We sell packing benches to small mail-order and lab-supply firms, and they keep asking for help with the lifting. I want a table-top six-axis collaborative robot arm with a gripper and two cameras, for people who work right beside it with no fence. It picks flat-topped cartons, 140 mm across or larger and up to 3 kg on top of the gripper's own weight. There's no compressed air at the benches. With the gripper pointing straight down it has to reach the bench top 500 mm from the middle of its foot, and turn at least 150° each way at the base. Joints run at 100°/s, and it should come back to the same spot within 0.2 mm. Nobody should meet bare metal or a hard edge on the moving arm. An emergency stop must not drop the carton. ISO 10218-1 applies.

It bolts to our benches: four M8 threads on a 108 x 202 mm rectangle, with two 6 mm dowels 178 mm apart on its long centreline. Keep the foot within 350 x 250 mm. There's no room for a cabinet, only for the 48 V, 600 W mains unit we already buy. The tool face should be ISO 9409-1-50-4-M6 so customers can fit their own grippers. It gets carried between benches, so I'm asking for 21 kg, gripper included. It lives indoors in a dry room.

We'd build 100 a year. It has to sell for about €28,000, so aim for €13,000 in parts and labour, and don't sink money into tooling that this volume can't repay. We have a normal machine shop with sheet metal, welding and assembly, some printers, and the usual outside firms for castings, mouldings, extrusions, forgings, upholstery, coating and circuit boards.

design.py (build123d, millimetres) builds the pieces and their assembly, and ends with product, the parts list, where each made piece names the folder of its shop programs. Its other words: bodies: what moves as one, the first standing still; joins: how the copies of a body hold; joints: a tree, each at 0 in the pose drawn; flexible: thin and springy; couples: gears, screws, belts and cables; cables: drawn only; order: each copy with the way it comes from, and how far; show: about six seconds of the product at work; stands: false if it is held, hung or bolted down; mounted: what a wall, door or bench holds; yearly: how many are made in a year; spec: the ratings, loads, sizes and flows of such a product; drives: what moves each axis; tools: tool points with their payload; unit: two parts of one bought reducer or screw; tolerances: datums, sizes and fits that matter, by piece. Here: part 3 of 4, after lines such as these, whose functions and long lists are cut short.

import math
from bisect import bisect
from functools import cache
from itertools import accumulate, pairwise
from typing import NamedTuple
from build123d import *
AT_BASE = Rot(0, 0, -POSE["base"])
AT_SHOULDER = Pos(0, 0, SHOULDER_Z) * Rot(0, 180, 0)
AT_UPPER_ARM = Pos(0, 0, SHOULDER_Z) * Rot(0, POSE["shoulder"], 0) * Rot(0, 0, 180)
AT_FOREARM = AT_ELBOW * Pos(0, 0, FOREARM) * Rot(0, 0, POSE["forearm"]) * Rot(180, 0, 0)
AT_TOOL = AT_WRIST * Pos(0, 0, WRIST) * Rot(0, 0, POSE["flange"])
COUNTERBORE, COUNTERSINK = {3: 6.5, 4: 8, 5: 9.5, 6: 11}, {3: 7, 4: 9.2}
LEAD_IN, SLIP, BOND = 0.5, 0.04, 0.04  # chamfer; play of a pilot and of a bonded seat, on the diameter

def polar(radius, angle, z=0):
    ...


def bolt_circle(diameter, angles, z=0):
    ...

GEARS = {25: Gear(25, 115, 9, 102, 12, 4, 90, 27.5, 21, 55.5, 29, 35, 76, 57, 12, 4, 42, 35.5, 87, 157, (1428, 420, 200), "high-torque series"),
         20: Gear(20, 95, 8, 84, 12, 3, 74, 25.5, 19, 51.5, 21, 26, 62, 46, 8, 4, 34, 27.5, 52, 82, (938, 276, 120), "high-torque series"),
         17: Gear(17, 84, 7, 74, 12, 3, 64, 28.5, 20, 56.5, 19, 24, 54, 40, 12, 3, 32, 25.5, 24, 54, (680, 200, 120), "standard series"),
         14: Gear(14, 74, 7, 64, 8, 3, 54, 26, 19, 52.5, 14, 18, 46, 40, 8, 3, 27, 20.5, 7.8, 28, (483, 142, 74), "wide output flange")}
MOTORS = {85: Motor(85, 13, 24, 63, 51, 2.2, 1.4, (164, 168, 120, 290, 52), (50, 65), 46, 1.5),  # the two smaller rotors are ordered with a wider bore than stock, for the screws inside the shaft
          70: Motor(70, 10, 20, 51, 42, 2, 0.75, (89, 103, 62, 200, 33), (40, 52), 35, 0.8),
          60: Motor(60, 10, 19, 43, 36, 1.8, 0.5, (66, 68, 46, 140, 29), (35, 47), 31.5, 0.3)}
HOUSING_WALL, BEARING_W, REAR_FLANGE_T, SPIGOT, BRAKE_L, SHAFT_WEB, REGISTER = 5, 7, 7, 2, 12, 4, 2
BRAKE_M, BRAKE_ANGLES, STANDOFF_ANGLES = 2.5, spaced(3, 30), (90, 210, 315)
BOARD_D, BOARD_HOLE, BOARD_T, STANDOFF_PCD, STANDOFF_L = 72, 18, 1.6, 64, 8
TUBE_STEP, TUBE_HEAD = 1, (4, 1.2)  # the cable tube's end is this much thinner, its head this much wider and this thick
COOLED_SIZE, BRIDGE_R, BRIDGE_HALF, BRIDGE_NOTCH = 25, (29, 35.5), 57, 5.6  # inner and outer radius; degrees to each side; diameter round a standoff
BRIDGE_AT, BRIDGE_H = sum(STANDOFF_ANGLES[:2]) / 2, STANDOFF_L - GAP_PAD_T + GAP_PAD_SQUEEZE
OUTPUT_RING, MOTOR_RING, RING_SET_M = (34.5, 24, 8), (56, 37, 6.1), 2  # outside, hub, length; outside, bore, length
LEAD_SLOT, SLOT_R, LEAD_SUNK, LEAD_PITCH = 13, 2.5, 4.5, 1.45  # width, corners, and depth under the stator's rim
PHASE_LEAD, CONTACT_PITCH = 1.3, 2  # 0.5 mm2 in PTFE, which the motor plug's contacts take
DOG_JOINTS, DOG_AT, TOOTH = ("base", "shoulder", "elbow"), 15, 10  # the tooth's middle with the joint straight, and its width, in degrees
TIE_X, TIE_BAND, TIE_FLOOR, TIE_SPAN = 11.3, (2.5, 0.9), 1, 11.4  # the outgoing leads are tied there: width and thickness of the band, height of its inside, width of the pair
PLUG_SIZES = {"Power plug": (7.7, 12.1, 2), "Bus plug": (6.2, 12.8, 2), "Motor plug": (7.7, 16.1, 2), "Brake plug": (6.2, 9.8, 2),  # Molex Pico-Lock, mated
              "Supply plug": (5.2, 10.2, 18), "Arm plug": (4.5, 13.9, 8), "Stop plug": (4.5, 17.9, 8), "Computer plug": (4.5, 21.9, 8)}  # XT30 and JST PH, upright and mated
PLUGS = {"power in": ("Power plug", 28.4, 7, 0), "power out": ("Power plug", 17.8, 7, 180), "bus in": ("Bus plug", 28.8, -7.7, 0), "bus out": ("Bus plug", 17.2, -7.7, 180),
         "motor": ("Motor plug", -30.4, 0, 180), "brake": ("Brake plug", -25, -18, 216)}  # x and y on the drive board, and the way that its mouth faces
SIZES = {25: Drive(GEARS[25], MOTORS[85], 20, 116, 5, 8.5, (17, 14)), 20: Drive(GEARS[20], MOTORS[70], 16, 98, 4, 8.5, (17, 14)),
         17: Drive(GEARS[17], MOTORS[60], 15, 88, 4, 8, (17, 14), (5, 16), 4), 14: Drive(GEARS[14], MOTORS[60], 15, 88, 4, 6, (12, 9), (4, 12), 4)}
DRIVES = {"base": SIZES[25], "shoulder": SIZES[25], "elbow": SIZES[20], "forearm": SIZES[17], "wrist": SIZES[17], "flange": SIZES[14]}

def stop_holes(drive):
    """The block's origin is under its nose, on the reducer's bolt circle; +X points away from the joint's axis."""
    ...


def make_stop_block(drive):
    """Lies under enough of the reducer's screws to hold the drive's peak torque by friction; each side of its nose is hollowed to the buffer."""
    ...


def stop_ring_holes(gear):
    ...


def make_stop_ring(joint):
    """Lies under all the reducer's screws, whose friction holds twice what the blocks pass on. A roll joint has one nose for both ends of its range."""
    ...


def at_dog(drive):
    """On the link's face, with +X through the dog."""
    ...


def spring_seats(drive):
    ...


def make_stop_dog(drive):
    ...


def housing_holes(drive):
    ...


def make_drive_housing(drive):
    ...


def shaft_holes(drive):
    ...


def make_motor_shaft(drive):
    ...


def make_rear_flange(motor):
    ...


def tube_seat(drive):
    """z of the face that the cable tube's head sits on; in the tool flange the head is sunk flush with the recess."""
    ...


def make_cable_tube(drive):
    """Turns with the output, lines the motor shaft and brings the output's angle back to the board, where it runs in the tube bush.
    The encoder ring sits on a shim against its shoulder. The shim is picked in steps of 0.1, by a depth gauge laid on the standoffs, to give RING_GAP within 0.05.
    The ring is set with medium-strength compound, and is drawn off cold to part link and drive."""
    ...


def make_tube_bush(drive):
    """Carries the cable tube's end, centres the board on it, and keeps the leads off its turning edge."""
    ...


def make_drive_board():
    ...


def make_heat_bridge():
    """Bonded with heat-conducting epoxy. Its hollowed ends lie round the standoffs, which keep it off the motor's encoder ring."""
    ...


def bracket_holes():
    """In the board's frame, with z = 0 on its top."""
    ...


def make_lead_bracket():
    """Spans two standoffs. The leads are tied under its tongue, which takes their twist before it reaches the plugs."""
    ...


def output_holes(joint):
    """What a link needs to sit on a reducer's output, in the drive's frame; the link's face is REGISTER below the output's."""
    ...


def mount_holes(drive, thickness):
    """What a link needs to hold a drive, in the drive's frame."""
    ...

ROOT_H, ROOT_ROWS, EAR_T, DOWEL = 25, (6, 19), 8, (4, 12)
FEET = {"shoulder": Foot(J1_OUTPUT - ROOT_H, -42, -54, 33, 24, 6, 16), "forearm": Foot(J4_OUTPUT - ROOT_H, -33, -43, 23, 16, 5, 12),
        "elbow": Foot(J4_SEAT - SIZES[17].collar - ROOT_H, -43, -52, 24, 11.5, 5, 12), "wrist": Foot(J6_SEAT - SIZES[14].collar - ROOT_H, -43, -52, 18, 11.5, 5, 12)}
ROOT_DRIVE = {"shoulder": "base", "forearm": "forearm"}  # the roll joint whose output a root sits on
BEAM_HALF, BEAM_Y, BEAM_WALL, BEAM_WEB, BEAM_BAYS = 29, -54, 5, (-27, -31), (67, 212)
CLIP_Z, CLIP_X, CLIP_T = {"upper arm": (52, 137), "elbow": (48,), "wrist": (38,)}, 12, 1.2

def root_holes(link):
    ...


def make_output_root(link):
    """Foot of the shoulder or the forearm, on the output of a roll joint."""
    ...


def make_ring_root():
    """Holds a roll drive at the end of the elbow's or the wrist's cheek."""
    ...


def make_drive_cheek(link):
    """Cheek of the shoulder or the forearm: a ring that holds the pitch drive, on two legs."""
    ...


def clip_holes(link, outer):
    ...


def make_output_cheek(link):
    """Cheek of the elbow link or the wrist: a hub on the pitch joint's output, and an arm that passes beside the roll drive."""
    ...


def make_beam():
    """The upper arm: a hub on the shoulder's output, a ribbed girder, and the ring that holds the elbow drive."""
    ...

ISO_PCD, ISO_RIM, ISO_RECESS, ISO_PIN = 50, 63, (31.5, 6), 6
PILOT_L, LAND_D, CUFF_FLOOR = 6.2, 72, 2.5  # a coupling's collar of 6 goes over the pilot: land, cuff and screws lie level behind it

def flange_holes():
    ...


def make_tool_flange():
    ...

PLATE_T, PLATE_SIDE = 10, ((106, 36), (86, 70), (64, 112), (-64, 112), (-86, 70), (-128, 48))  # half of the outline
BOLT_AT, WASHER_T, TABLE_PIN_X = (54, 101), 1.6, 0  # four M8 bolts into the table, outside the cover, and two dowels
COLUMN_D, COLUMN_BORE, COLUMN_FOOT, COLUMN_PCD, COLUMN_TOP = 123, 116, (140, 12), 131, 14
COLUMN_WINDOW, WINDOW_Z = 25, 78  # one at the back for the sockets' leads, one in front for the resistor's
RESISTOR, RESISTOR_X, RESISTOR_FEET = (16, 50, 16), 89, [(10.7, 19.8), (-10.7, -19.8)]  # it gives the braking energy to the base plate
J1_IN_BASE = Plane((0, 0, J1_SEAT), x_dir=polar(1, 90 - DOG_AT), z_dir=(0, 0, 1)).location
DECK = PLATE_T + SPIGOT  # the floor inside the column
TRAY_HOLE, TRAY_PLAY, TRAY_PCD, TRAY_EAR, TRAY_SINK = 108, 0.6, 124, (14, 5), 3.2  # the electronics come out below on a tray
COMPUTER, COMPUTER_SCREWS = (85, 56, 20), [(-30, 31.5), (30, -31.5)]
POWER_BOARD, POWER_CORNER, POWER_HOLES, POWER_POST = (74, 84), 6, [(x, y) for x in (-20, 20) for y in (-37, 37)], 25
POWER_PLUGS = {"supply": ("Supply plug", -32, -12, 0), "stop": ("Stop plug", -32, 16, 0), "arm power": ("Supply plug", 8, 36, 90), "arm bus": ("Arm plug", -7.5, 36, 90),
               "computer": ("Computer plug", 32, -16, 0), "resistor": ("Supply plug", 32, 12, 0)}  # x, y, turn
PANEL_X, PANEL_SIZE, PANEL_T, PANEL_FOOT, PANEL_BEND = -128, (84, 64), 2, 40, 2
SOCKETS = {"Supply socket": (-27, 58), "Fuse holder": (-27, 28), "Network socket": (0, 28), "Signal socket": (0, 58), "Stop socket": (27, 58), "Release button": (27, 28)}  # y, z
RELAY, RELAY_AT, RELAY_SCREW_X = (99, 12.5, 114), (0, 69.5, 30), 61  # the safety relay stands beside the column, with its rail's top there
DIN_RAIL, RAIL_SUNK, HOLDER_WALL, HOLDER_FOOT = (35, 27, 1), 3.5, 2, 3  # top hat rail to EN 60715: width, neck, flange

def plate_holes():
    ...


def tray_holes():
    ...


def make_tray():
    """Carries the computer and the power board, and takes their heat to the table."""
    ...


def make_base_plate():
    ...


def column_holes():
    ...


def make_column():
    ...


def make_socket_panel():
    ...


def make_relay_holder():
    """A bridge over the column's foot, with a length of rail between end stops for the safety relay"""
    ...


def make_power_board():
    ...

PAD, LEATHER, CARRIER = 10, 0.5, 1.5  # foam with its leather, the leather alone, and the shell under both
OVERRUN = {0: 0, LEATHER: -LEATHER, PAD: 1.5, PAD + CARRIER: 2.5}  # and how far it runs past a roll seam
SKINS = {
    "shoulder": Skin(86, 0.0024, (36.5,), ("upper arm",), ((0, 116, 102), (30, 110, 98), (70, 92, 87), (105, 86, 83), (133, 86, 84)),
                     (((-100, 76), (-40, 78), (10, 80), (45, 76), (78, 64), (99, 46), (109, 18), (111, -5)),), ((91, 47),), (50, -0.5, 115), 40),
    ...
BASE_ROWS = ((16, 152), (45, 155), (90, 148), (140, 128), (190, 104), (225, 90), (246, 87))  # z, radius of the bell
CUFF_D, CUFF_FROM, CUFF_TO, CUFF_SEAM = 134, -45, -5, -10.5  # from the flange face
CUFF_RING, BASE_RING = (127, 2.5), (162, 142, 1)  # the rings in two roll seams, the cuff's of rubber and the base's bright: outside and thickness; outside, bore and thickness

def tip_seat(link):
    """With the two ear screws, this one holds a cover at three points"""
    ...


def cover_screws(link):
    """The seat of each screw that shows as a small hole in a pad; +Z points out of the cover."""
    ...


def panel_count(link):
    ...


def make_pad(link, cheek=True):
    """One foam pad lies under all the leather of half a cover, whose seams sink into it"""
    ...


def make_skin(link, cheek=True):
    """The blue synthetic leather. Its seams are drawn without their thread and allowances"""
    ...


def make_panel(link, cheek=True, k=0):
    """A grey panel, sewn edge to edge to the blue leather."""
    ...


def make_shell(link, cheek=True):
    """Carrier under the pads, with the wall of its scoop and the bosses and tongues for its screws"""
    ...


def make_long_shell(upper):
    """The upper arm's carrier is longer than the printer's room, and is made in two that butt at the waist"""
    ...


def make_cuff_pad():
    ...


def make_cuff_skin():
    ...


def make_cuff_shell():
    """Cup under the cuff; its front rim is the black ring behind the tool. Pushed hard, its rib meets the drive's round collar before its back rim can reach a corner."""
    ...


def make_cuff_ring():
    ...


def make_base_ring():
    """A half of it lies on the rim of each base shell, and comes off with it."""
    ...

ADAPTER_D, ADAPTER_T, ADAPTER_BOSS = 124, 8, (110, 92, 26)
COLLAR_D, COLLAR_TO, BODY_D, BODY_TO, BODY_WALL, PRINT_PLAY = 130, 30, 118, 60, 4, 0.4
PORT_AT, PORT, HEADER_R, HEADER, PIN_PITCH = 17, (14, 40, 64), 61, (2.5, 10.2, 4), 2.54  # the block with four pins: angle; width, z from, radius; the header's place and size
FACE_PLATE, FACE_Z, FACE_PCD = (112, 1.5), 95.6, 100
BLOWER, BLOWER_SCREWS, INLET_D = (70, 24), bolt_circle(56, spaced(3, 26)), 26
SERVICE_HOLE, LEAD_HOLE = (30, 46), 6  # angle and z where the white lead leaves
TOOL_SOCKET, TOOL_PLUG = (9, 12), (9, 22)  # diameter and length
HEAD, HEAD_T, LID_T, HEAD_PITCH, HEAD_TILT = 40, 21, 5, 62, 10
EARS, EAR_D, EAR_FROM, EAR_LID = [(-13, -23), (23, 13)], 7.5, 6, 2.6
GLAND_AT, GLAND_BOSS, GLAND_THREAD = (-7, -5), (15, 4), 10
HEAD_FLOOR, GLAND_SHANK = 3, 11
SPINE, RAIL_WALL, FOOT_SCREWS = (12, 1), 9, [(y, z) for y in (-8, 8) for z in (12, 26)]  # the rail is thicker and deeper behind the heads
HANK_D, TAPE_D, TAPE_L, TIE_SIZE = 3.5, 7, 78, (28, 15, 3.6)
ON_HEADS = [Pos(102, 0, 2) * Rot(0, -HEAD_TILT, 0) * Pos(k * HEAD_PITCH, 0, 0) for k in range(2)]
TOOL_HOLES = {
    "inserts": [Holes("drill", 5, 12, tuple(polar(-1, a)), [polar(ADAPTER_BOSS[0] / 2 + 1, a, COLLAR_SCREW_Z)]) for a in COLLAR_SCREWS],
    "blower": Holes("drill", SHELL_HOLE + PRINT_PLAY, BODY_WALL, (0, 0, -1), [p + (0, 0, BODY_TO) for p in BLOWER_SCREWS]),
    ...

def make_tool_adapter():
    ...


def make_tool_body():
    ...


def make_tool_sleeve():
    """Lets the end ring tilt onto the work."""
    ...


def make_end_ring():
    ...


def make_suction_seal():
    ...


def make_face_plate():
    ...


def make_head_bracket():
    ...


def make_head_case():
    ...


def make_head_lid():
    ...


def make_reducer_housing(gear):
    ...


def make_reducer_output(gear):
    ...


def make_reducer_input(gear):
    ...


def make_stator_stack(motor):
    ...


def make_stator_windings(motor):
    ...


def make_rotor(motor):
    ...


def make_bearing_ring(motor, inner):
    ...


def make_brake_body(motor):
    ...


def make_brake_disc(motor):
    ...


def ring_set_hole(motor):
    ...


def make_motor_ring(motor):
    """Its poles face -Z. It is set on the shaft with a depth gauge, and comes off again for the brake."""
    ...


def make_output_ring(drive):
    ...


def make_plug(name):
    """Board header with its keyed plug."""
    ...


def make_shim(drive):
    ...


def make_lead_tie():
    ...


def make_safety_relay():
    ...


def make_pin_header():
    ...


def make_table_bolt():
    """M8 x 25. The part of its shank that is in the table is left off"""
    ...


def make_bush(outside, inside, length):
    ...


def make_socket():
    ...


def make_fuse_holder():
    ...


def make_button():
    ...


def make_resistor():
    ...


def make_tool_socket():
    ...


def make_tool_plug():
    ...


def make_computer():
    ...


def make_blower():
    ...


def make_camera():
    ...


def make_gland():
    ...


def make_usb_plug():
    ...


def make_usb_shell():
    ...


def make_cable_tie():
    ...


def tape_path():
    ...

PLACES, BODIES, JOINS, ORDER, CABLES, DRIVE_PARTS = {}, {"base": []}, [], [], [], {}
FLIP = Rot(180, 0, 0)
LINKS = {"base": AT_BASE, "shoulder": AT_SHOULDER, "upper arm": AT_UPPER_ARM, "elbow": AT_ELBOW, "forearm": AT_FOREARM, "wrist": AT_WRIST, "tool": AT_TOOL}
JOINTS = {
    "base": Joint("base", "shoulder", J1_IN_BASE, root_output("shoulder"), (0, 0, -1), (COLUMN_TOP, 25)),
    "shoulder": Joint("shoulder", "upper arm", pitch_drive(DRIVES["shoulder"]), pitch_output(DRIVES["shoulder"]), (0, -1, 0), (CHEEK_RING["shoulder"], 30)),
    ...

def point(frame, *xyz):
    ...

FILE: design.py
def heading(frame, way):
    return point(frame, way) - frame.position


def figures(vector, digits=3):
    return [round(v, digits) + 0.0 for v in vector]


def put(piece, body, *places):
    """Enters copies of a piece at these places, and gives their names."""
    known = PLACES.setdefault(piece, [])
    names = [f"{piece}-{len(known) + k + 1}" for k in range(len(places))]
    known += places
    BODIES.setdefault(body, []).extend(names)
    return names


def seats(frame, holes, rise=0):
    """Places of the screws that go into these holes, that far above their mouths."""
    return [frame * Plane(p, z_dir=-Vector(holes.way)).location * Pos(0, 0, rise) for p in holes.places]


def join(how, these, that):
    JOINS.extend([this, that[0], how] for this in these)
    return these


def fit(names, frame=None, way=(0, 0, 1), travel=0):
    return {"put": names, **({"from": figures(heading(frame, way), 6), "travel": travel} if frame else {})}


def aside(name, *steps):
    ORDER.append({"group": name, "steps": list(steps)})
    return ["@" + name]


def cap(m, length):
    return f"Cap screw M{m}x{length}"


def sunk(m):
    """Height of a countersunk head over the face."""
    return 1.12 * m - COUNTERSINK[m] / 2


def build_heat_bridge(name, magnet):
    joint, back = JOINTS[name], (0, 0, -1)
    seat = joint.at * Pos(0, 0, DRIVES[name].back_z) * Rot(0, 0, BRIDGE_AT) * FLIP
    bridge = join("glue", put("Heat bridge", joint.on, seat), magnet)
    pad = join("glue", put("Thermal gap pad", joint.on, seat * Pos(0, 0, BRIDGE_H)), bridge)
    return [fit(bridge, joint.at, back, 10), fit(pad, joint.at, back, 10)]


def build_drive(name):
    """Reducer, motor and brake of one joint, built and run in on the bench."""
    drive, joint = DRIVES[name], JOINTS[name]
    gear, motor, at, still, rotor = drive.gear, drive.motor, joint.at, joint.on, f"{name} rotor"
    size, frame, back = gear.size, motor.d, (0, 0, -1)
    case, output, cam = put(f"Reducer housing {size}", still, at), put(f"Reducer output {size}", joint.moves, joint.turned), put(f"Reducer input {size}", rotor, at)
    housing, shaft = put(f"Drive housing {size}", still, at), put(f"Motor shaft {size}", rotor, at)
    stack = join("glue", put(f"Stator {frame}", still, at * Pos(0, 0, drive.stack_z)), housing)
    magnets = join("glue", put(f"Rotor {frame}", rotor, at * Pos(0, 0, drive.stack_z)), shaft)
    geared = aside(f"{name} gear", fit(case + output + cam), fit(shaft, at, back, 10),
                   fit(put(cap(3, 8), rotor, *seats(at, shaft_holes(drive)["input"]._replace(way=(0, 0, 1)), SHAFT_WEB)), at, back, 60), fit(magnets, at, back, 50))
    if drive.pin:
        screws = seats(at, housing_holes(drive)["gear"], gear.flange_t)
        del screws[(gear.screws - drive.stop_screws) // 2 + 1:(gear.screws + drive.stop_screws) // 2 + 1]
        nose, stop, heads = f"Stop block {size}", at * Rot(0, 0, drive.stop_at) * Pos(gear.pcd / 2, 0, gear.flange_t), stop_holes(drive)["heads"]
        screws = put(cap(gear.m, 14), still, *screws)
    else:
        nose, stop, heads, screws = f"{name.capitalize()} stop ring", at, stop_ring_holes(gear)["heads"], []
    screws += put(f"Countersunk screw M{gear.m}x{4 * gear.m + 4}", still, *seats(stop, heads, sunk(gear.m)))
    flange, bearing = put(f"Rear flange {frame}", still, at * Pos(0, 0, drive.end_z)), at * Pos(0, 0, drive.end_z + SPIGOT)
    brake, ring = at * Pos(0, 0, drive.brake_z), at * Pos(0, 0, drive.ring_z)
    magnet = put(f"Brake magnet {frame}", still, brake)
    posts = [at * Pos(p) * FLIP for p in bolt_circle(STANDOFF_PCD, STANDOFF_ANGLES, drive.back_z)]
    DRIVE_PARTS[name] = {"by": stack + magnets, "between": cam + output, "posts": posts}
    return aside(
        f"{name} drive", fit(housing), fit(stack + put(f"Windings {frame}", still, at * Pos(0, 0, drive.stack_z)), at, back, 30), fit(geared, at, (0, 0, 1), 85),
        fit(put(nose, still, stop), at, (0, 0, 1), 15), fit(screws, at, (0, 0, 1), 30),
        fit(join("glue", put(f"Bearing inner ring {motor.bearing[0]}", rotor, bearing), shaft) + join("glue", put(f"Bearing outer ring {motor.bearing[0]}", still, bearing), flange), at, back, 30),
        fit(flange, at, back, 30),
        fit(magnet + join("glue", put(f"Brake disc {frame}", rotor, brake), shaft), at, back, 20),
        fit(put(cap(BRAKE_M, 25), still, *seats(at, housing_holes(drive)["rear"], REAR_FLANGE_T + BRAKE_L)), at, back, 30),
        fit(put(f"Motor encoder ring {frame}", rotor, ring), at, back, 10),
        fit(put(f"Set screw M{RING_SET_M}x3", rotor, *seats(ring, ring_set_hole(motor), -BOND / 2)), at, (1, 0, 0), 8),
        fit(put("Short standoff", still, *posts), at, back, 10),
        *(build_heat_bridge(name, magnet) if size == COOLED_SIZE else []))


def twist(name):
    """How far the harness turns in this joint's cable tube, to lie flat on the next board: not at all, in the middle of a pitch joint's range."""
    at, following = JOINTS[name].at, JOINTS[list(JOINTS)[list(JOINTS).index(name) + 1]].at
    return heading(at, (0, 1, 0)).get_signed_angle(heading(following, (0, -1 if name == "shoulder" else 1, 0)), heading(at, (0, 0, 1)))


def build_stop(name, carrier):
    """The link's side of a hard stop. The blocks are bonded to the dog's ends, and their preload of 180 N holds it in its pocket."""
    drive, joint = DRIVES[name], JOINTS[name]
    out, back = joint.turned, (0, 0, -1)
    if name in DOG_JOINTS:
        dog = put(f"Stop dog {drive.gear.size}", joint.moves, out * at_dog(drive))
        springs = join("glue", put("Stop spring", joint.moves, *[out * at_dog(drive) * seat for seat in spring_seats(drive)]), dog)
        return aside(f"{name} output", fit(carrier), fit(aside(f"{name} dog", fit(dog), fit(springs, out, back, 20)), out, back, 20))
    holes = output_holes(name)["pins"]
    pins = join("glue", put("Stop pin {}x{}".format(*drive.pin), joint.moves, *seats(out, holes, -drive.pin_depth)), carrier)
    buffers = [join("press", put(f"Stop buffer {drive.pin[0]}", joint.moves, seat), [pin])[0] for seat, pin in zip(seats(out, holes), pins)]
    return aside(f"{name} output", fit(carrier), fit(pins, out, back, 20), fit(buffers, out, back, 10))


def build_joint(name, carrier):
    """The steps that bolt a drive into its link and the next link, the carrier, onto it."""
    drive, joint = DRIVES[name], JOINTS[name]
    gear, at, out, back, holes = drive.gear, joint.at, joint.turned, (0, 0, -1), output_holes(name)
    pinned = build_stop(name, carrier)
    tube = join("glue", put(f"Cable tube {gear.size}", joint.moves, out), carrier)
    on_board, small = at * Pos(0, 0, drive.board_z) * FLIP, " 14" * (gear.size == 14)
    board = put("Drive board", joint.on, on_board)
    bush = join("press", put("Tube bush" + small, joint.on, on_board * FLIP), board)
    plugs = [join("solder", put(plug, joint.on, on_board * Pos(x, y, BOARD_T) * Rot(0, 0, turn)), board)[0] for plug, x, y, turn in PLUGS.values()]
    steps = [fit(build_drive(name), at, (0, 0, 1), 90),
             fit(put(cap(drive.mount_m, joint.mount[1]), joint.on, *seats(at, mount_holes(drive, 0)["mount"]._replace(way=(0, 0, 1)), joint.mount[0])), at, back, 45),
             fit(pinned, at, (0, 0, 1), 60),
             fit(put(cap(gear.out_m, 14 if gear.out_m == 4 else drive.web + 4), joint.moves, *seats(out, holes["screws"]._replace(way=back), drive.web)), at, (0, 0, 1), 35),
             fit(tube, at, (0, 0, 1), 130),
             fit(put("Encoder shim" + small, joint.moves, out * Pos(0, 0, drive.ring_z + OUTPUT_RING[2])), at, back, 12),
             fit(join("glue", put("Output encoder ring" + small, joint.moves, out * Pos(0, 0, drive.ring_z)), tube), at, back, 12),
             fit(aside(f"{name} board", fit(board), fit(plugs, at, back, 5), fit(bush, at, (0, 0, 1), 5)), at, back, 8)]
    tops, top = [post * Pos(0, 0, STANDOFF_L + BOARD_T) for post in DRIVE_PARTS[name]["posts"]], on_board * Pos(0, 0, BOARD_T)
    steps.append(fit(put("Pan screw M2.5x6", joint.on, tops[1]) + put("Bracket standoff", joint.on, *tops[::2]), at, back, 10))
    if name == "flange":  # its lead is threaded, plugged and tied while the board lies open
        steps.append(fit(join("glue", put("Tool socket", "tool", AT_TOOL * Pos(0, 0, -ISO_RECESS[1])), tube), at, (0, 0, 1), 20))
    bracket = put("Lead bracket", joint.on, top)
    steps += [fit(bracket, at, back, 8), fit(put("Pan screw M2.5x6", joint.on, *[top * Pos(p) for p in bracket_holes()]), at, back, 10),
              {"put": join("tie", put("Lead tie", joint.on, top * Pos(TIE_X, 0)), bracket), "in_place": "wound"}]
    if name in ROOT_DRIVE.values():
        steps.append(fit(join("press", put("Harness grommet", joint.moves, at * Pos(0, 0, tube_seat(drive) + TUBE_HEAD[1]) * Rot(0, 0, twist(name))), tube), at, (0, 0, 1), 10))
    return steps


def build_foot(link, root):
    """The dowel in a root, and the screws that draw its cheek against it."""
    foot, frame = FEET[link], LINKS[link]
    dowel = join("press", put("Dowel {}x{}".format(*DOWEL), link, *seats(frame, root_holes(link)["dowel"], -7)), root)
    return fit(dowel, frame, (0, -1, 0), 12), fit(put(f"Thread lock screw M{foot.m}x{foot.length}", link, *seats(frame, root_holes(link)["foot"], foot.grip)), frame, (0, -1, 0), 25)


def build_clips(link, outer):
    frame = LINKS[link]
    places = [frame * Plane(p, x_dir=(1, 0, 0), z_dir=(0, -1, 0)).location for p in clip_holes(link, outer).places]
    return [fit(put("Cable clip", link, *places), frame, (0, -1, 0), 10), fit(put(cap(3, 6), link, *[p * Pos(0, 0, CLIP_T) for p in places]), frame, (0, -1, 0), 12)]


def build_tray():
    up, on_board = (0, 0, 1), AT_BASE * Pos(0, 0, DECK + POWER_POST)
    board = put("Power board", "base", on_board)
    plugs = [join("solder", put(plug, "base", on_board * Pos(x, y, BOARD_T) * Rot(0, 0, turn)), board)[0] for plug, x, y, turn in POWER_PLUGS.values()]
    return aside("controller", fit(put("Tray", "base", AT_BASE)), fit(put("Computer", "base", AT_BASE * Pos(0, 0, DECK)), AT_BASE, up, 10),
                 fit(put(cap(3, 8), "base", *[AT_BASE * Pos(x, y, DECK + 2) for x, y in COMPUTER_SCREWS]), AT_BASE, up, 30),
                 fit(put("Long standoff", "base", *[AT_BASE * Pos(x, y, DECK) for x, y in POWER_HOLES]), AT_BASE, up, 10),
                 fit(aside("power board", fit(board), fit(plugs, AT_BASE, up, 5)), AT_BASE, up, 10),
                 fit(put("Pan screw M3x5", "base", *[on_board * Pos(x, y, BOARD_T) for x, y in POWER_HOLES]), AT_BASE, up, 15))

def build_relay():
    at = AT_BASE * Pos(RELAY_AT)
    holder = put("Relay holder", "base", at)
    return [fit(holder, at, (0, 0, 1), 20), fit(put(cap(3, 10), "base", *seats(AT_BASE, plate_holes()["relay"], HOLDER_FOOT)), at, (0, 0, 1), 15),
            fit(join("snap", put("Safety relay", "base", at), holder), at, (0, 0, 1), 20)]


def build_base_plate():
    outside = {name: AT_BASE * Plane((PANEL_X, y, z), x_dir=(0, 1, 0), z_dir=(-1, 0, 0)).location for name, (y, z) in SOCKETS.items()}
    panel = aside("panel", fit(put("Socket panel", "base", AT_BASE)), fit([put(name, "base", at)[0] for name, at in outside.items()], AT_BASE, (-1, 0, 0), 24),
                  fit(put("Socket nut", "base", *[at * FLIP * Pos(0, 0, PANEL_T) for at in outside.values()]), AT_BASE, (1, 0, 0), 22))
    return [fit(put("Base plate", "base", AT_BASE)), fit(panel, AT_BASE, (0, 0, 1), 20), fit(put("Braking resistor", "base", AT_BASE * Pos(RESISTOR_X, 0, PLATE_T)), AT_BASE, (0, 0, 1), 20),
            fit(put(cap(3, 8), "base", *seats(AT_BASE, plate_holes()["panel"], PANEL_T), *seats(AT_BASE, plate_holes()["resistor"], 2)), AT_BASE, (0, 0, 1), 15)]


def build_arm():
    """From the base out. A roll joint is closed on the bench, while its board can still be reached."""
    out = (0, -1, 0)
    root = put("Shoulder root", "shoulder", AT_SHOULDER)
    column, holes = put("Column", "base", AT_BASE), plate_holes()
    windows = [seats(AT_BASE, column_holes()[f"{side} window"], -5.5)[0] for side in ("back", "front")]
    turret = aside("turret", fit(column), *[fit(join("glue", put("Window bush", "base", at), column), at, (0, 0, 1), 10) for at in windows], *build_joint("base", root))
    steps = [*build_base_plate(), fit(turret, AT_BASE, (0, 0, 1), 30), fit(put(cap(5, 16), "base", *seats(AT_BASE, holes["heads"], -holes["heads"].depth)), AT_BASE, (0, 0, -1), 22),
             fit(build_tray(), AT_BASE, (0, 0, -1), 70), fit(put(cap(3, 6), "base", *seats(AT_BASE, tray_holes()["heads"], -TRAY_SINK)), AT_BASE, (0, 0, -1), 12), *build_relay()]
    dowel, screws = build_foot("shoulder", root)
    steps += [dowel, fit(put("Shoulder cheek", "shoulder", AT_SHOULDER), AT_SHOULDER, out, 60), screws]
    steps += build_joint("shoulder", put("Upper arm beam", "upper arm", AT_UPPER_ARM)) + build_clips("upper arm", BEAM_Y)
    for link, roll, carrier in (("elbow", "forearm", "Forearm root"), ("wrist", "flange", "Tool flange")):
        frame, moves = LINKS[link], JOINTS[roll].moves
        steps += build_joint(link, put(f"{link.capitalize()} cheek", link, frame)) + build_clips(link, FEET[link].outer)
        ring, root = put("Ring root", link, frame * Pos(0, 0, FEET[link].z - FEET["elbow"].z)), put(carrier, moves, LINKS[moves])
        dowel, screws = build_foot(link, ring)
        steps += build_cheek_cover("forearm") if link == "wrist" else []  # the last drive would hide the screw at its tip
        steps += [{"put": aside(f"{roll} joint", fit(ring), dowel, *build_joint(roll, root)), "path": [figures(heading(frame, way)) for way in ((0, 5.5, 0), (0, 0, 60))]}, screws]
        if moves == "forearm":
            dowel, screws = build_foot(moves, root)
            steps += [dowel, fit(put("Forearm cheek", moves, AT_FOREARM), AT_FOREARM, out, 50), screws]
    return steps


def cover_names(link, cheek):
    """Shells, pad, blue skin and grey panels of one half of a link's cover."""
    half = f"{link.capitalize()} {('near' if cheek else 'far') if link == 'base' else 'cheek' if cheek else 'scoop'}"
    ends = ("lower ", "upper ") if panel_count(link) == 2 else ("",)
    return [f"{half} {end}shell" for end in (ends if cheek else ("",))], f"{half} pad", f"{half} skin", ["Base panel"] if link == "base" else [f"{half} {end}panel" for end in ends]


def build_half(link, cheek):
    """The leather is sewn inside out, and then drawn over the padded shell."""
    frame, way, (shells, pad, skin, panels) = LINKS[link], (0, -1 if cheek else 1, 0), cover_names(link, cheek)
    turned = frame * Rot(0, 0, 180 * (link == "base" and not cheek))
    shells = [put(shell, link, frame)[0] for shell in shells]
    foam = join("glue", put(pad, link, frame), shells)
    blue = join("glue", put(skin, link, frame), foam)
    grey = [join("sew", put(panel, link, turned), blue)[0] for panel in panels]
    sewn = aside(skin.lower(), fit(blue), fit(grey, frame, way if link == "base" else -Vector(way), 20))
    steps = [fit(shells[:1]), *[fit(join("glue", [shell], shells), frame, (0, 0, 1), 10) for shell in shells[1:]], fit(foam, frame, way, 110), fit(sewn, frame, way, 110)]
    if link == "base":
        steps.append(fit(join("glue", put("Base ring", link, turned * Pos(0, 0, BASE_ROWS[-1][0] + OVERRUN[PAD])), shells), frame, (0, 0, 1), 5))
    return fit(aside(pad.lower().replace("pad", "cover"), *steps), frame, way, 110)


def build_cheek_cover(link):
    frame, (x, y, z), tip = LINKS[link], SKINS[link].ear, LINKS[link] * tip_seat(link).location
    ears = [frame * Plane((way * x, y + EAR_T, z), z_dir=(0, 1, 0)).location for way in (1, -1)]
    return [build_half(link, True), fit(put("Tapping screw 2.9x16", link, *ears), frame, (0, 1, 0), 25), fit(put("Pan screw M3x10", link, tip), tip, (0, 0, 1), 55)]


def build_covers():
    steps = [step for link in ("shoulder", "upper arm", "wrist", "elbow") for step in build_cheek_cover(link)]
    for link in SKINS:
        steps.append(build_half(link, False))
        for seat in cover_screws(link)[:-1]:
            at = LINKS[link] * seat.location
            steps.append(fit(put("Tapping screw 2.9x9.5", link, at), at, (0, 0, 1), 70))
    steps += [build_half("base", True), build_half("base", False)]
    for seat in cover_screws("base"):
        for way in (1, -1):
            at = AT_BASE * Plane((seat.origin.X, way * seat.origin.Y, seat.origin.Z), z_dir=(seat.z_dir.X, way * seat.z_dir.Y, 0)).location
            steps.append(fit(put("Pan screw M3x8", "base", at), at, (0, 0, 1), 100))
    shell = put("Cuff shell", "tool", AT_TOOL)
    foam = join("glue", put("Cuff pad", "tool", AT_TOOL), shell)
    padding = aside("cuff padding", fit(foam), fit(join("glue", put("Cuff skin", "tool", AT_TOOL), foam), AT_TOOL, (0, 0, -1), 50))
    ring = join("glue", put("Cuff ring", "tool", AT_TOOL * Pos(0, 0, CUFF_FROM - CUFF_RING[1])), shell)
    cuff = aside("cuff", fit(shell), fit(padding, AT_TOOL, (0, 0, -1), 50), fit(ring, AT_TOOL, (0, 0, -1), 10))
    return steps + [fit(cuff, AT_TOOL, (0, 0, 1), 55), fit(put("Countersunk screw M3x8", "tool", *seats(AT_TOOL, flange_holes()["cuff"], CUFF_FLOOR + sunk(3))), AT_TOOL, (0, 0, 1), 15)]


def build_head(k):
    at, front, back = AT_TOOL * ON_HEADS[k], (0, 0, 1), (0, 0, -1)
    top = at * Pos(0, 0, HEAD_T)
    nuts = [at * Pos(x, y, EAR_FROM) * FLIP * Rot(0, 0, 90 * (abs(x) > abs(y))) for x, y in EARS]
    head = aside(f"head {k + 1}", fit(put("Head case", "tool", at)), fit(put("Gland", "tool", at * Pos(*GLAND_AT, -GLAND_BOSS[1]) * FLIP), at, back, 15),
                 fit(put("Gland nut", "tool", at * Pos(*GLAND_AT, HEAD_FLOOR) * Rot(0, 0, 30)), at, front, 20), fit(put("Camera", "tool", top), at, front, 5), fit(put("Head lid", "tool", top), at, front, 35),
                 fit(put("Pan screw M3x20", "tool", *[top * Pos(x, y, EAR_LID) for x, y in EARS]), at, front, 30), fit(put("Nut M3", "tool", *nuts), at, back, 10))
    return [fit(head, at, (0, -1, 0), 60), fit(put("Tapping screw 2.9x19", "tool", *seats(at, TOOL_HOLES["rail"], SPINE[0])), at, (0, 1, 0), 25)]


def build_tool():
    at, front, back, holes = AT_TOOL, (0, 0, 1), (0, 0, -1), flange_holes()
    adapter, case, ring = put("Tool adapter", "tool", at), put("Tool body", "tool", at), put("End ring", "tool", at)
    radial = [seats(at, hole, -1.1)[0] for hole in TOOL_HOLES["inserts"]]
    limiters = join("press", put("Compression limiter", "tool", *seats(at, holes["tool"])), adapter)
    inserted = aside("adapter", fit(adapter), fit(limiters, at, front, 30), *[fit(join("press", put("Insert M4", "tool", seat), adapter), seat, front, 10) for seat in radial])
    sleeve = join("glue", put("Tool sleeve", "tool", at), case)
    outlet = at * Plane(polar(BODY_D / 2 - BODY_WALL, *SERVICE_HOLE), z_dir=polar(1, SERVICE_HOLE[0])).location
    suction = aside("suction unit", fit(case), fit(join("glue", put("Strain relief", "tool", outlet), case), outlet, front, 10), fit(put("Blower", "tool", at * Pos(0, 0, BODY_TO - BODY_WALL)), at, back, 55),
                    fit(put("Pan screw M3x8", "tool", *seats(at, TOOL_HOLES["blower"])), at, front, 12), fit(put("Tapping screw 2.2x6.5", "tool", *seats(at, TOOL_HOLES["hatch"])), at, front, 10),
                    fit(join("glue", put("Pin header", "tool", at * Rot(0, 0, PORT_AT) * Pos(HEADER_R, 0, BODY_TO - HEADER[2] - 1)), case), at, front, 10),
                    fit(sleeve, at, front, 8), fit(join("glue", ring, sleeve), at, front, 8),
                    fit(put("Face plate", "tool", at * Pos(0, 0, FACE_Z)), at, front, 5), fit(put("Tapping screw 2.9x8", "tool", *seats(at, TOOL_HOLES["face"], FACE_PLATE[1])), at, front, 15),
                    fit(join("glue", put("Suction seal", "tool", at * Pos(0, 0, FACE_Z + FACE_PLATE[1])), ring), at, front, 6))
    recess = at * Pos(0, 0, -ISO_RECESS[1])
    wall = (COLLAR_D - ADAPTER_BOSS[0]) / 2 - 0.2
    return [fit(join("press", put("Dowel 6x12", "tool", *seats(at, holes["tool pin"], -5.5)), ["Tool flange-1"]), at, front, 10), fit(inserted, at, front, 12),
            fit(put(cap(6, 16), "tool", *seats(at, holes["tool"], ADAPTER_T)), at, front, 35), fit(put("Tool plug", "tool", recess), at, front, 40), fit(suction, at, front, 30),
            *[fit(put("Countersunk screw M4x16", "tool", seat * Pos(0, 0, wall)), seat, front, 20) for seat in radial],
            fit(put("Head bracket", "tool", at), at, (1, 0, 0), 15), fit(put("Tapping screw 2.9x13", "tool", *seats(at, TOOL_HOLES["foot"])), at, (1, 0, 0), 35),
            *build_head(0), *build_head(1)]


def bolt_down():
    bolts = plate_holes()["bolts"]
    return [fit(put("Washer M8", "base", *seats(AT_BASE, bolts)), AT_BASE, (0, 0, 1), 5), fit(put("Table bolt", "base", *seats(AT_BASE, bolts, WASHER_T)), AT_BASE, (0, 0, 1), 25)]


# ---------------------------------------------------------------- cables
BEND = 3.1  # radius of a bend, in cable diameters
# The leads of the harness are loose fine-stranded silicone cores in a braided sleeve, which twist freely. They fan out flat at their plugs
HARNESS = (("power", 4.2, "#b3261e plastic", -2.4), ("bus", 3.5, "#5a3d8a plastic", 2.4))  # diameter, colour, side
CROSSING = (66, 95, 124)  # z between which the pair changes sides on the upper arm, the power lead on top
HARNESS_WAYS = {  # y and z of the bends in each link, from the cable tube to the next board
    "shoulder": ((0, 80), (-58, 80), (None, 52)),
    "upper arm": ((-62, 0), (-62, 22), (BEAM_Y - 2.4, 42), *[(BEAM_Y - 2.4, z) for z in CROSSING], (BEAM_Y - 2.4, 172), (None, 212)),
    "elbow": ((-56.4, 0), (-56.4, 22), (-54.4, 38), (-54.4, None)),
    "forearm": ((0, 73), (-54, 73), (None, 50)),
    "wrist": ((-56.2, 0), (-56.2, 20), (-54.4, 31), (-54.4, None)),
}
DIVE = -3.6  # x at which a lead turns from the board into the cable tube
TOOL_LOOP = ((0, 0, 30), (34, 0, 22), (22, 32, 16), (-22, 30, 16), (-24, 0, 16))  # lets the suction unit be drawn off, to reach the tool plug
PANEL_LEADS = {  # diameter, y at the top of its loop, y and z in the column's window, y at its end, and its plug on the power board
    "Supply socket": (4.5, -27, -6.5, 76, -12, "supply"), "Release button": (2.5, 14, 8.4, 77, 13, None),
    "Network socket": (3.5, -12, -2, 80, -8, None), "Signal socket": (3.5, 8, 2, 80, 8, None)}
RELAY_LEAD, RELAY_TERMINALS, RELAY_WINDOW = 4, (100, 120), (5, 82.5)  # diameter, z of the relay's two rows, y and z in the column's window
AT_HANK = AT_TOOL * Pos(152, -19, -62) * Rot(72, 34, 128)  # the tool's leads are coiled up and tied, with their plugs free
AT_TAPE, TIE_AT = Pos(-5, -22, 5) * Rot(0, 0, -10), Pos(2, 2, 1) * Rot(0, 0, 8) * Rot(90, 0, 0)
HANK = (  # each lead's colour, its way to the root of its plug, and where the plug points; the first runs on through the tape
    ("black plastic", ((47, 16, -20), (36, 33, -15), (20, 43, -11), (0, 41, -8), (-10, 25, -6), (-4, 2, -4), (9, -16, -2), (21, -29, -1), (22, -44, 2), (9, -52, 5), (-4, -41, 5)), None),
    ("black plastic", ((27, -20, 8), (12, 2, 2), (2, 24, -1), (-4, 44, 1), (-3, 60, 5)), (4, 9, 0)),
    ("white plastic", ((126, -23, -70), (102, -22, -67), (78, -19, -62), (58, -14, -40), (42, -12, -17), (13, 2, -2), (6, 20, -8), (7, 40, -16), (4, 57, -8), (-7, 56, 8), (-16, 30, 10), (-10, 2, 2), (1, -20, -5), (16, -35, -13), (31, -40, -2), (26, -30, 13),
                       (7, 1, 6), (-8, 16, -10), (-19, 32, -14), (-16, 48, -14), (2, 65, -12)), (4, 8, 0)))


def cable(d, finish, corners):
    """Straights with round bends; corners is a list of body and point."""
    ways = [(b - a).normalized() for (_, a), (_, b) in zip(corners, corners[1:])]
    through = [(*corners[0], ways[0])]
    for (body, here), come, go in zip(corners[1:], ways, ways[1:]):
        half = math.radians(come.get_angle(go) / 2)
        reach, inset = BEND * d * math.tan(half), BEND * d * (1 / math.cos(half) - 1)
        middle = (body, here + (go - come) * (inset / max((go - come).length, 1e-9)), (come + go).normalized())
        through += [(body, here - come * reach, come), *[middle] * (half > 0.4), (body, here + go * reach, go)] if reach > 1 else [middle]
    CABLES.append({"d": d, "finish": finish, "through": [[body, figures(p, 2), figures(way)] for body, p, way in [*through, (*corners[-1], ways[-1])]]})


def mouth(role, out=0, beside=0):
    """The middle of a plug's mouth on a drive board, as x and y in the drive's frame, or a place that far before and beside it."""
    plug, x, y, turn = PLUGS[role]
    return tuple(Vector(x, -y) + polar(PLUG_SIZES[plug][0] / 2 + out, -turn) + polar(beside, 90 - turn))[:2]


def plug_top(role, y=None):
    plug, x, middle, _ = POWER_PLUGS[role]
    return x, middle if y is None else y, DECK + POWER_POST + BOARD_T + PLUG_SIZES[plug][2]


def lead_level(name, d):
    """z of an outgoing lead's middle, where it lies in its tie."""
    return DRIVES[name].board_z - BOARD_T - TIE_FLOOR - d / 2


def at_plug(name, role, side, d=0):
    return JOINTS[name].on, point(JOINTS[name].at, mouth(role)[0], side * 1.5, lead_level(name, d) if d else DRIVES[name].lead_z)


def through_tube(name, side, d, turn, dive=DIVE):
    """From a board through the middle of its joint; the pair twists on the way."""
    drive, joint = DRIVES[name], JOINTS[name]
    start, end = drive.board_z + 14, tube_seat(drive) - 12
    inside = [(joint.moves if k else joint.on, point(joint.at * Rot(0, 0, turn * k / 4), dive * (1 - k / 4), side, start + (end - start) * k / 4)) for k in range(5)]
    return [(joint.on, point(joint.at, dive, side, lead_level(name, d))), *inside]


def lay_harness():
    """Each link has its own two leads, made up beforehand: their plugs pass the cable tubes. A loop in the column lets the tray down."""
    for lead, d, finish, side in HARNESS:
        (x, y, top), riser = plug_top(f"arm {lead}"), point(J1_IN_BASE, 47, side * 1.5, DRIVES["base"].lead_z)
        rising = [(x, y, top), (x, y, WINDOW_Z), (x, -20, WINDOW_Z), (x, -20, WINDOW_Z + 30), (riser.X, riser.Y, WINDOW_Z + 30), riser]
        cable(d, finish, [*[("base", point(AT_BASE, *p)) for p in rising], at_plug("base", f"{lead} in", side)])
        for name, following in zip(JOINTS, list(JOINTS)[1:]):
            link, held = JOINTS[name].moves, JOINTS[following].held
            level, across = point(held, 0, 0, DRIVES[following].lead_z), heading(held, (0, 1, 0))
            bends = [Vector(side * across.X, level.Y if y is None else y, level.Z if z is None else z) for y, z in HARNESS_WAYS[link]]
            if link == "upper arm":
                bends = [Vector(0, p.Y - 5 * (lead == "power"), p.Z) if p.Z == CROSSING[1] else Vector(math.copysign(1, p.Z - CROSSING[1]) * p.X, p.Y, p.Z) for p in bends]
            cable(d, finish, [at_plug(name, f"{lead} out", side, d), *through_tube(name, side, d, twist(name)), *[(link, point(LINKS[link], p)) for p in bends], at_plug(following, f"{lead} in", side)])
    # The tool lead's contacts are pushed into their plug after it is threaded.
    _, d, finish, side = HARNESS[1]
    cable(d, finish, [at_plug("flange", "bus out", side, d), *through_tube("flange", 0, d, 0, -2.5)[:-1], ("tool", point(AT_TOOL, 0, 0, -ISO_RECESS[1] - TOOL_SOCKET[1]))])
    cable(3, "black plastic", [("tool", point(AT_TOOL, *p)) for p in ((0, 0, TOOL_PLUG[1] - ISO_RECESS[1]), *TOOL_LOOP, (*TOOL_LOOP[-1][:2], BODY_TO - BODY_WALL - BLOWER[1]))])
    seat = BODY_TO - HEADER[2] - 1
    cable(2, "black plastic", [("tool", point(AT_TOOL, polar(r, PORT_AT, z))) for r, z in ((HEADER_R, seat), (HEADER_R, seat - 7.5), (BLOWER[0] / 2, seat - 7.5))])


def lay_drive_leads():
    """Two leads to a phase, each on a contact of its own, the winding's thermistor and the brake's lead: along the slot, and round the board's edge once the drive is in its link."""
    *phases, sensor, coil = [(k - 3.5) * LEAD_PITCH for k in range(8)]
    for name, joint in JOINTS.items():
        drive, rim = DRIVES[name], DRIVES[name].motor.d / 2
        level, inner, outer = drive.board_z - BOARD_T - 1.1, LEAD_SUNK - 1.3 - rim, -rim - 2.2
        loop = min(outer, -BOARD_D / 2 - 5.5)
        from_winding = lambda y: [(inner, y, drive.end_z + 3), (inner, y, drive.end_z + 1), (outer, y, drive.brake_z - 1)]
        leads = [(PHASE_LEAD, "#d9731a plastic", [*from_winding(y), (loop, y, drive.back_z - 0.5), (loop, contact, level), (*mouth("motor", 0, -contact), level)])
                 for k, y in enumerate(phases) for contact in [(k - 2.5) * CONTACT_PITCH]]
        leads.append((1.2, "white plastic", [*from_winding(sensor), (loop, sensor, drive.back_z - 1), (loop, 9, level + 1.5), (*mouth("brake", 6, 1.5), level), (*mouth("brake", 0, 1.5), level)]))
        leads.append((1.6, "black plastic", [(0.5 - rim, coil - 0.6, drive.brake_z - 3.5), (loop, coil, drive.brake_z - 7), (loop, coil, drive.back_z - 2.3), (*mouth("brake", 8.5, -1.5), level), (*mouth("brake", 0, -1.5), level)]))
        for d, finish, corners in leads:
            cable(d, finish, [(joint.on, point(joint.at, *p)) for p in corners])


def lay_base_leads():
    """Each socket's lead has a loop outside the column, for letting the tray down."""
    back, wall, top, port = PANEL_X + 14, -COLUMN_D / 2, WINDOW_Z + 47, DECK + COMPUTER[2] / 2
    leads = []
    for name, (d, loop_y, y, z, end_y, role) in PANEL_LEADS.items():
        start, rise, fall = SOCKETS[name], back + BEND * d + 1, wall - 4 * d
        inside = [(wall + 4, y, z), (plug_top(role)[0], end_y, z), plug_top(role, end_y)] if role else [(wall + 8, y, z), (wall + 8, end_y, port), (-COMPUTER[0] / 2, end_y, port)]
        leads.append((d, [(back, *start), (rise, *start), (rise, loop_y, top), (fall, y, top), (fall, y, z), *inside]))
    start, (low, high), (y, z), face, side = SOCKETS["Stop socket"], RELAY_TERMINALS, RELAY_WINDOW, -RELAY[0] / 2, RELAY_AT[1]
    leads.append((RELAY_LEAD, [(back, *start), (back + 16, *start), (face - 24, side, low), (face, side, low)]))
    leads.append((RELAY_LEAD, [(face, side, high), (wall - 16, side, high), (wall - 16, y, high), (wall - 16, y, z), (wall + 4, y, z), (*plug_top("stop")[:2], z), plug_top("stop")]))
    (y, high), (_, low) = SOCKETS["Supply socket"], SOCKETS["Fuse holder"]
    leads.append((3.5, [(back, y - 4.5, high), (back + 19, y - 4.5, high), (back + 19, y, low), (back + 6, y, low)]))
    x, y, z = plug_top("computer")
    leads.append((3.2, [(x, y, z), (x, y, z + 11), (53, y + 2, z + 11), (53, y + 2, port), (COMPUTER[0] / 2, y + 2, port)]))
    x, y, z = plug_top("resistor")
    end = RESISTOR[1] / 2, PLATE_T + RESISTOR[2] / 2
    leads.append((4, [(x, y, z), (x, y, WINDOW_Z), (-wall - 6, 0, WINDOW_Z), (RESISTOR_X - 8, 0, WINDOW_Z), (RESISTOR_X - 8, -end[0] - 14, WINDOW_Z - 28), (RESISTOR_X, -end[0] - 14, end[1]), (RESISTOR_X, -end[0], end[1])]))
    for d, corners in leads:
        cable(d, "black plastic", [("base", point(AT_BASE, *p)) for p in corners])


def lay_hank():
    """The two cameras' leads and the blower's white one, and the steps that dress them."""
    starts = [[point(AT_TOOL * head, *GLAND_AT, z) for z in (HEAD_T - BOARD_T, 0, -GLAND_BOSS[1] - 15)] for head in ON_HEADS]
    starts.append([point(AT_TOOL, polar(r, *SERVICE_HOLE)) for r in (BLOWER[0] / 2, BODY_D / 2 - BODY_WALL, BODY_D / 2)])
    path, steps, plugs = tape_path(), [], []
    taped = [(point(AT_HANK * AT_TAPE, path @ t), heading(AT_HANK * AT_TAPE, path % t)) for t in (0, TAPE_L / path.length, 1)]
    for start, (finish, coil, way) in zip(starts, HANK):
        points = [*start, *[point(AT_HANK, p) for p in coil], *[taped[0][0]] * (way is None)]
        ways = [start[1] - start[0]] * 3 + [(c - b).normalized() + (b - a).normalized() for a, b, c in zip(points[2:], points[3:], points[4:])]
        run = [*zip(points, ways), *(taped if way is None else [(points[-1], heading(AT_HANK, way))])]
        CABLES.append({"d": HANK_D, "finish": finish, "through": [["tool", figures(p, 2), figures(w.normalized())] for p, w in run]})
        at = Plane(run[-1][0], x_dir=heading(AT_HANK, (0, 0, 1)), z_dir=run[-1][1]).location
        plugs.append(put("USB plug", "tool", at))
        steps.append(fit(plugs[-1] + put("USB plug shell", "tool", at), at, (0, 0, 1), 5))
    tape = join("glue", put("Tape", "tool", AT_HANK * AT_TAPE), plugs[0])
    return steps + [{"put": names, "in_place": "wound"} for names in (tape, join("tie", put("Cable tie", "tool", AT_HANK * TIE_AT), tape))]


STEPS = [*build_arm(), *build_covers(), *build_tool(), *lay_hank(), *bolt_down()]
lay_harness()
lay_drive_leads()
lay_base_leads()


def copies(name, piece):
    return [at * piece for at in PLACES[name]]


if __name__ == "__main__":
    assembly = Compound(children=[
        *copies("Base plate", make_base_plate()),  # Base plate
        *copies("Tray", make_tray()),  # Tray
        *copies("Column", make_column()),  # Column
        *copies("Socket panel", make_socket_panel()),  # Socket panel
        *copies("Power board", make_power_board()),  # Power board
        *copies("Shoulder root", make_output_root("shoulder")),  # Shoulder root
        *copies("Shoulder cheek", make_drive_cheek("shoulder")),  # Shoulder cheek
        *copies("Upper arm beam", make_beam()),  # Upper arm beam
        *copies("Elbow cheek", make_output_cheek("elbow")),  # Elbow cheek
        *copies("Ring root", make_ring_root()),  # Ring root
        *copies("Forearm root", make_output_root("forearm")),  # Forearm root
        *copies("Forearm cheek", make_drive_cheek("forearm")),  # Forearm cheek
        *copies("Wrist cheek", make_output_cheek("wrist")),  # Wrist cheek
        *copies("Tool flange", make_tool_flange()),  # Tool flange
        *copies("Drive housing 25", make_drive_housing(SIZES[25])),  # Drive housing 25
        *copies("Motor shaft 25", make_motor_shaft(SIZES[25])),  # Motor shaft 25
        *copies("Cable tube 25", make_cable_tube(SIZES[25])),  # Cable tube 25
        *copies("Drive housing 20", make_drive_housing(SIZES[20])),  # Drive housing 20
        *copies("Motor shaft 20", make_motor_shaft(SIZES[20])),  # Motor shaft 20
        *copies("Cable tube 20", make_cable_tube(SIZES[20])),  # Cable tube 20
        *copies("Drive housing 17", make_drive_housing(SIZES[17])),  # Drive housing 17
        *copies("Motor shaft 17", make_motor_shaft(SIZES[17])),  # Motor shaft 17
        *copies("Stop block 17", make_stop_block(SIZES[17])),  # Stop block 17
        *copies("Cable tube 17", make_cable_tube(SIZES[17])),  # Cable tube 17
        *copies("Drive housing 14", make_drive_housing(SIZES[14])),  # Drive housing 14
        *copies("Motor shaft 14", make_motor_shaft(SIZES[14])),  # Motor shaft 14
        *copies("Stop block 14", make_stop_block(SIZES[14])),  # Stop block 14
        *copies("Cable tube 14", make_cable_tube(SIZES[14])),  # Cable tube 14
        *copies("Rear flange 85", make_rear_flange(MOTORS[85])),  # Rear flange 85
        *copies("Rear flange 70", make_rear_flange(MOTORS[70])),  # Rear flange 70
        *copies("Rear flange 60", make_rear_flange(MOTORS[60])),  # Rear flange 60
        *copies("Drive board", make_drive_board()),  # Drive board
        *copies("Tube bush", make_tube_bush(SIZES[25])),  # Tube bush
        *copies("Tube bush 14", make_tube_bush(SIZES[14])),  # Tube bush 14
        *copies("Heat bridge", make_heat_bridge()),  # Heat bridge
        *copies("Base stop ring", make_stop_ring("base")),  # Base stop ring
        *copies("Shoulder stop ring", make_stop_ring("shoulder")),  # Shoulder stop ring
        *copies("Elbow stop ring", make_stop_ring("elbow")),  # Elbow stop ring
        *copies("Stop dog 25", make_stop_dog(SIZES[25])),  # Stop dog 25
        *copies("Stop dog 20", make_stop_dog(SIZES[20])),  # Stop dog 20
        *copies("Lead bracket", make_lead_bracket()),  # Lead bracket
        *copies("Relay holder", make_relay_holder()),  # Relay holder
        *copies("Base ring", make_base_ring()),  # Base ring
        *copies("Base near shell", make_shell("base", True)),  # Base near shell
        *copies("Base near pad", make_pad("base", True)),  # Base near pad
        *copies("Base near skin", make_skin("base", True)),  # Base near skin
        *copies("Base panel", make_panel("base", True, 0)),  # Base panel
        *copies("Base far shell", make_shell("base", False)),  # Base far shell
        *copies("Base far pad", make_pad("base", False)),  # Base far pad
        *copies("Base far skin", make_skin("base", False)),  # Base far skin
        *copies("Shoulder cheek shell", make_shell("shoulder", True)),  # Shoulder cheek shell
        *copies("Shoulder cheek pad", make_pad("shoulder", True)),  # Shoulder cheek pad
        *copies("Shoulder cheek skin", make_skin("shoulder", True)),  # Shoulder cheek skin
        *copies("Shoulder cheek panel", make_panel("shoulder", True, 0)),  # Shoulder cheek panel
        *copies("Shoulder scoop shell", make_shell("shoulder", False)),  # Shoulder scoop shell
        *copies("Shoulder scoop pad", make_pad("shoulder", False)),  # Shoulder scoop pad
        *copies("Shoulder scoop skin", make_skin("shoulder", False)),  # Shoulder scoop skin
        *copies("Shoulder scoop panel", make_panel("shoulder", False, 0)),  # Shoulder scoop panel
        *copies("Upper arm cheek lower shell", make_long_shell(False)),  # Upper arm cheek lower shell
        *copies("Upper arm cheek upper shell", make_long_shell(True)),  # Upper arm cheek upper shell
        *copies("Upper arm cheek pad", make_pad("upper arm", True)),  # Upper arm cheek pad
        *copies("Upper arm cheek skin", make_skin("upper arm", True)),  # Upper arm cheek skin
        *copies("Upper arm cheek lower panel", make_panel("upper arm", True, 0)),  # Upper arm cheek lower panel
        *copies("Upper arm cheek upper panel", make_panel("upper arm", True, 1)),  # Upper arm cheek upper panel
        *copies("Upper arm scoop shell", make_shell("upper arm", False)),  # Upper arm scoop shell
        *copies("Upper arm scoop pad", make_pad("upper arm", False)),  # Upper arm scoop pad
        *copies("Upper arm scoop skin", make_skin("upper arm", False)),  # Upper arm scoop skin
        *copies("Upper arm scoop lower panel", make_panel("upper arm", False, 0)),  # Upper arm scoop lower panel
        *copies("Upper arm scoop upper panel", make_panel("upper arm", False, 1)),  # Upper arm scoop upper panel
        *copies("Elbow cheek shell", make_shell("elbow", True)),  # Elbow cheek shell
        *copies("Elbow cheek pad", make_pad("elbow", True)),  # Elbow cheek pad
        *copies("Elbow cheek skin", make_skin("elbow", True)),  # Elbow cheek skin
        *copies("Elbow cheek panel", make_panel("elbow", True, 0)),  # Elbow cheek panel
        *copies("Elbow scoop shell", make_shell("elbow", False)),  # Elbow scoop shell
        *copies("Elbow scoop pad", make_pad("elbow", False)),  # Elbow scoop pad
        *copies("Elbow scoop skin", make_skin("elbow", False)),  # Elbow scoop skin
        *copies("Elbow scoop panel", make_panel("elbow", False, 0)),  # Elbow scoop panel
        *copies("Forearm cheek shell", make_shell("forearm", True)),  # Forearm cheek shell
        *copies("Forearm cheek pad", make_pad("forearm", True)),  # Forearm cheek pad
        *copies("Forearm cheek skin", make_skin("forearm", True)),  # Forearm cheek skin
        *copies("Forearm cheek panel", make_panel("forearm", True, 0)),  # Forearm cheek panel
        *copies("Forearm scoop shell", make_shell("forearm", False)),  # Forearm scoop shell
        *copies("Forearm scoop pad", make_pad("forearm", False)),  # Forearm scoop pad
        *copies("Forearm scoop skin", make_skin("forearm", False)),  # Forearm scoop skin
        *copies("Forearm scoop panel", make_panel("forearm", False, 0)),  # Forearm scoop panel
        *copies("Wrist cheek shell", make_shell("wrist", True)),  # Wrist cheek shell
        *copies("Wrist cheek pad", make_pad("wrist", True)),  # Wrist cheek pad
        *copies("Wrist cheek skin", make_skin("wrist", True)),  # Wrist cheek skin
        *copies("Wrist cheek panel", make_panel("wrist", True, 0)),  # Wrist cheek panel
        *copies("Wrist scoop shell", make_shell("wrist", False)),  # Wrist scoop shell
        *copies("Wrist scoop pad", make_pad("wrist", False)),  # Wrist scoop pad
        *copies("Wrist scoop skin", make_skin("wrist", False)),  # Wrist scoop skin
        *copies("Wrist scoop panel", make_panel("wrist", False, 0)),  # Wrist scoop panel
        *copies("Cuff shell", make_cuff_shell()),  # Cuff shell
        *copies("Cuff pad", make_cuff_pad()),  # Cuff pad
        *copies("Cuff skin", make_cuff_skin()),  # Cuff skin
        *copies("Cuff ring", make_cuff_ring()),  # Cuff ring
        *copies("Tool adapter", make_tool_adapter()),  # Tool adapter
        *copies("Tool body", make_tool_body()),  # Tool body
        *copies("Tool sleeve", make_tool_sleeve()),  # Tool sleeve
        *copies("End ring", make_end_ring()),  # End ring
        *copies("Face plate", make_face_plate()),  # Face plate
        *copies("Suction seal", make_suction_seal()),  # Suction seal
        *copies("Head bracket", make_head_bracket()),  # Head bracket
        *copies("Head case", make_head_case()),  # Head case
        *copies("Head lid", make_head_lid()),  # Head lid
        *copies("Reducer housing 25", make_reducer_housing(GEARS[25])),  # Reducer housing 25

        *copies("Reducer output 25", make_reducer_output(GEARS[25])),  # Reducer output 25
        *copies("Reducer input 25", make_reducer_input(GEARS[25])),  # Reducer input 25
        *copies("Reducer housing 20", make_reducer_housing(GEARS[20])),  # Reducer housing 20
        *copies("Reducer output 20", make_reducer_output(GEARS[20])),  # Reducer output 20
        *copies("Reducer input 20", make_reducer_input(GEARS[20])),  # Reducer input 20
        *copies("Reducer housing 17", make_reducer_housing(GEARS[17])),  # Reducer housing 17
        *copies("Reducer output 17", make_reducer_output(GEARS[17])),  # Reducer output 17
        *copies("Reducer input 17", make_reducer_input(GEARS[17])),  # Reducer input 17
        *copies("Reducer housing 14", make_reducer_housing(GEARS[14])),  # Reducer housing 14
        *copies("Reducer output 14", make_reducer_output(GEARS[14])),  # Reducer output 14
        *copies("Reducer input 14", make_reducer_input(GEARS[14])),  # Reducer input 14
        *copies("Stator 85", make_stator_stack(MOTORS[85])),  # Stator 85
        *copies("Windings 85", make_stator_windings(MOTORS[85])),  # Windings 85
        *copies("Rotor 85", make_rotor(MOTORS[85])),  # Rotor 85
        *copies("Bearing inner ring 50", make_bearing_ring(MOTORS[85], True)),  # Bearing inner ring 50
        *copies("Bearing outer ring 50", make_bearing_ring(MOTORS[85], False)),  # Bearing outer ring 50
        *copies("Brake magnet 85", make_brake_body(MOTORS[85])),  # Brake magnet 85
        *copies("Brake disc 85", make_brake_disc(MOTORS[85])),  # Brake disc 85
        *copies("Motor encoder ring 85", make_motor_ring(MOTORS[85])),  # Motor encoder ring 85
        *copies("Stator 70", make_stator_stack(MOTORS[70])),  # Stator 70
        *copies("Windings 70", make_stator_windings(MOTORS[70])),  # Windings 70
        *copies("Rotor 70", make_rotor(MOTORS[70])),  # Rotor 70
        *copies("Bearing inner ring 40", make_bearing_ring(MOTORS[70], True)),  # Bearing inner ring 40
        *copies("Bearing outer ring 40", make_bearing_ring(MOTORS[70], False)),  # Bearing outer ring 40
        *copies("Brake magnet 70", make_brake_body(MOTORS[70])),  # Brake magnet 70
        *copies("Brake disc 70", make_brake_disc(MOTORS[70])),  # Brake disc 70
        *copies("Motor encoder ring 70", make_motor_ring(MOTORS[70])),  # Motor encoder ring 70
        *copies("Stator 60", make_stator_stack(MOTORS[60])),  # Stator 60
        *copies("Windings 60", make_stator_windings(MOTORS[60])),  # Windings 60
        *copies("Rotor 60", make_rotor(MOTORS[60])),  # Rotor 60
        *copies("Bearing inner ring 35", make_bearing_ring(MOTORS[60], True)),  # Bearing inner ring 35
        *copies("Bearing outer ring 35", make_bearing_ring(MOTORS[60], False)),  # Bearing outer ring 35
        *copies("Brake magnet 60", make_brake_body(MOTORS[60])),  # Brake magnet 60
        *copies("Brake disc 60", make_brake_disc(MOTORS[60])),  # Brake disc 60
        *copies("Motor encoder ring 60", make_motor_ring(MOTORS[60])),  # Motor encoder ring 60
        *copies("Output encoder ring", make_output_ring(SIZES[25])),  # Output encoder ring
        *copies("Output encoder ring 14", make_output_ring(SIZES[14])),  # Output encoder ring 14
        *copies("Encoder shim", make_shim(SIZES[25])),  # Encoder shim
        *copies("Encoder shim 14", make_shim(SIZES[14])),  # Encoder shim 14
        *copies("Table bolt", make_table_bolt()),  # Table bolt
        *copies("Washer M8", make_bush(16, 8.4, WASHER_T)),  # Washer M8
        *copies("Window bush", make_bush(COLUMN_WINDOW - BOND, 21, 6)),  # Window bush
        *copies("Strain relief", make_bush(LEAD_HOLE, HANK_D, 8)),  # Strain relief
        *copies("Power plug", make_plug("Power plug")),  # Power plug
        *copies("Bus plug", make_plug("Bus plug")),  # Bus plug
        *copies("Motor plug", make_plug("Motor plug")),  # Motor plug
        *copies("Brake plug", make_plug("Brake plug")),  # Brake plug
        *copies("Supply plug", make_plug("Supply plug")),  # Supply plug
        *copies("Arm plug", make_plug("Arm plug")),  # Arm plug
        *copies("Stop plug", make_plug("Stop plug")),  # Stop plug
        *copies("Computer plug", make_plug("Computer plug")),  # Computer plug
        *copies("Supply socket", make_socket()),  # Supply socket
        *copies("Stop socket", make_socket()),  # Stop socket
        *copies("Network socket", make_socket()),  # Network socket
        *copies("Signal socket", make_socket()),  # Signal socket
        *copies("Fuse holder", make_fuse_holder()),  # Fuse holder
        *copies("Release button", make_button()),  # Release button
        *copies("Safety relay", make_safety_relay()),  # Safety relay
        *copies("Braking resistor", make_resistor()),  # Braking resistor
        *copies("Tool socket", make_tool_socket()),  # Tool socket
        *copies("Tool plug", make_tool_plug()),  # Tool plug
        *copies("Pin header", make_pin_header()),  # Pin header
        *copies("Computer", make_computer()),  # Computer
        *copies("Blower", make_blower()),  # Blower
        *copies("Camera", make_camera()),  # Camera
        *copies("Gland", make_gland()),  # Gland
        *copies("USB plug", make_usb_plug()),  # USB plug
        *copies("USB plug shell", make_usb_shell()),  # USB plug shell
        *copies("Cable tie", make_cable_tie()),  # Cable tie
        *copies("Lead tie", make_lead_tie()),  # Lead tie
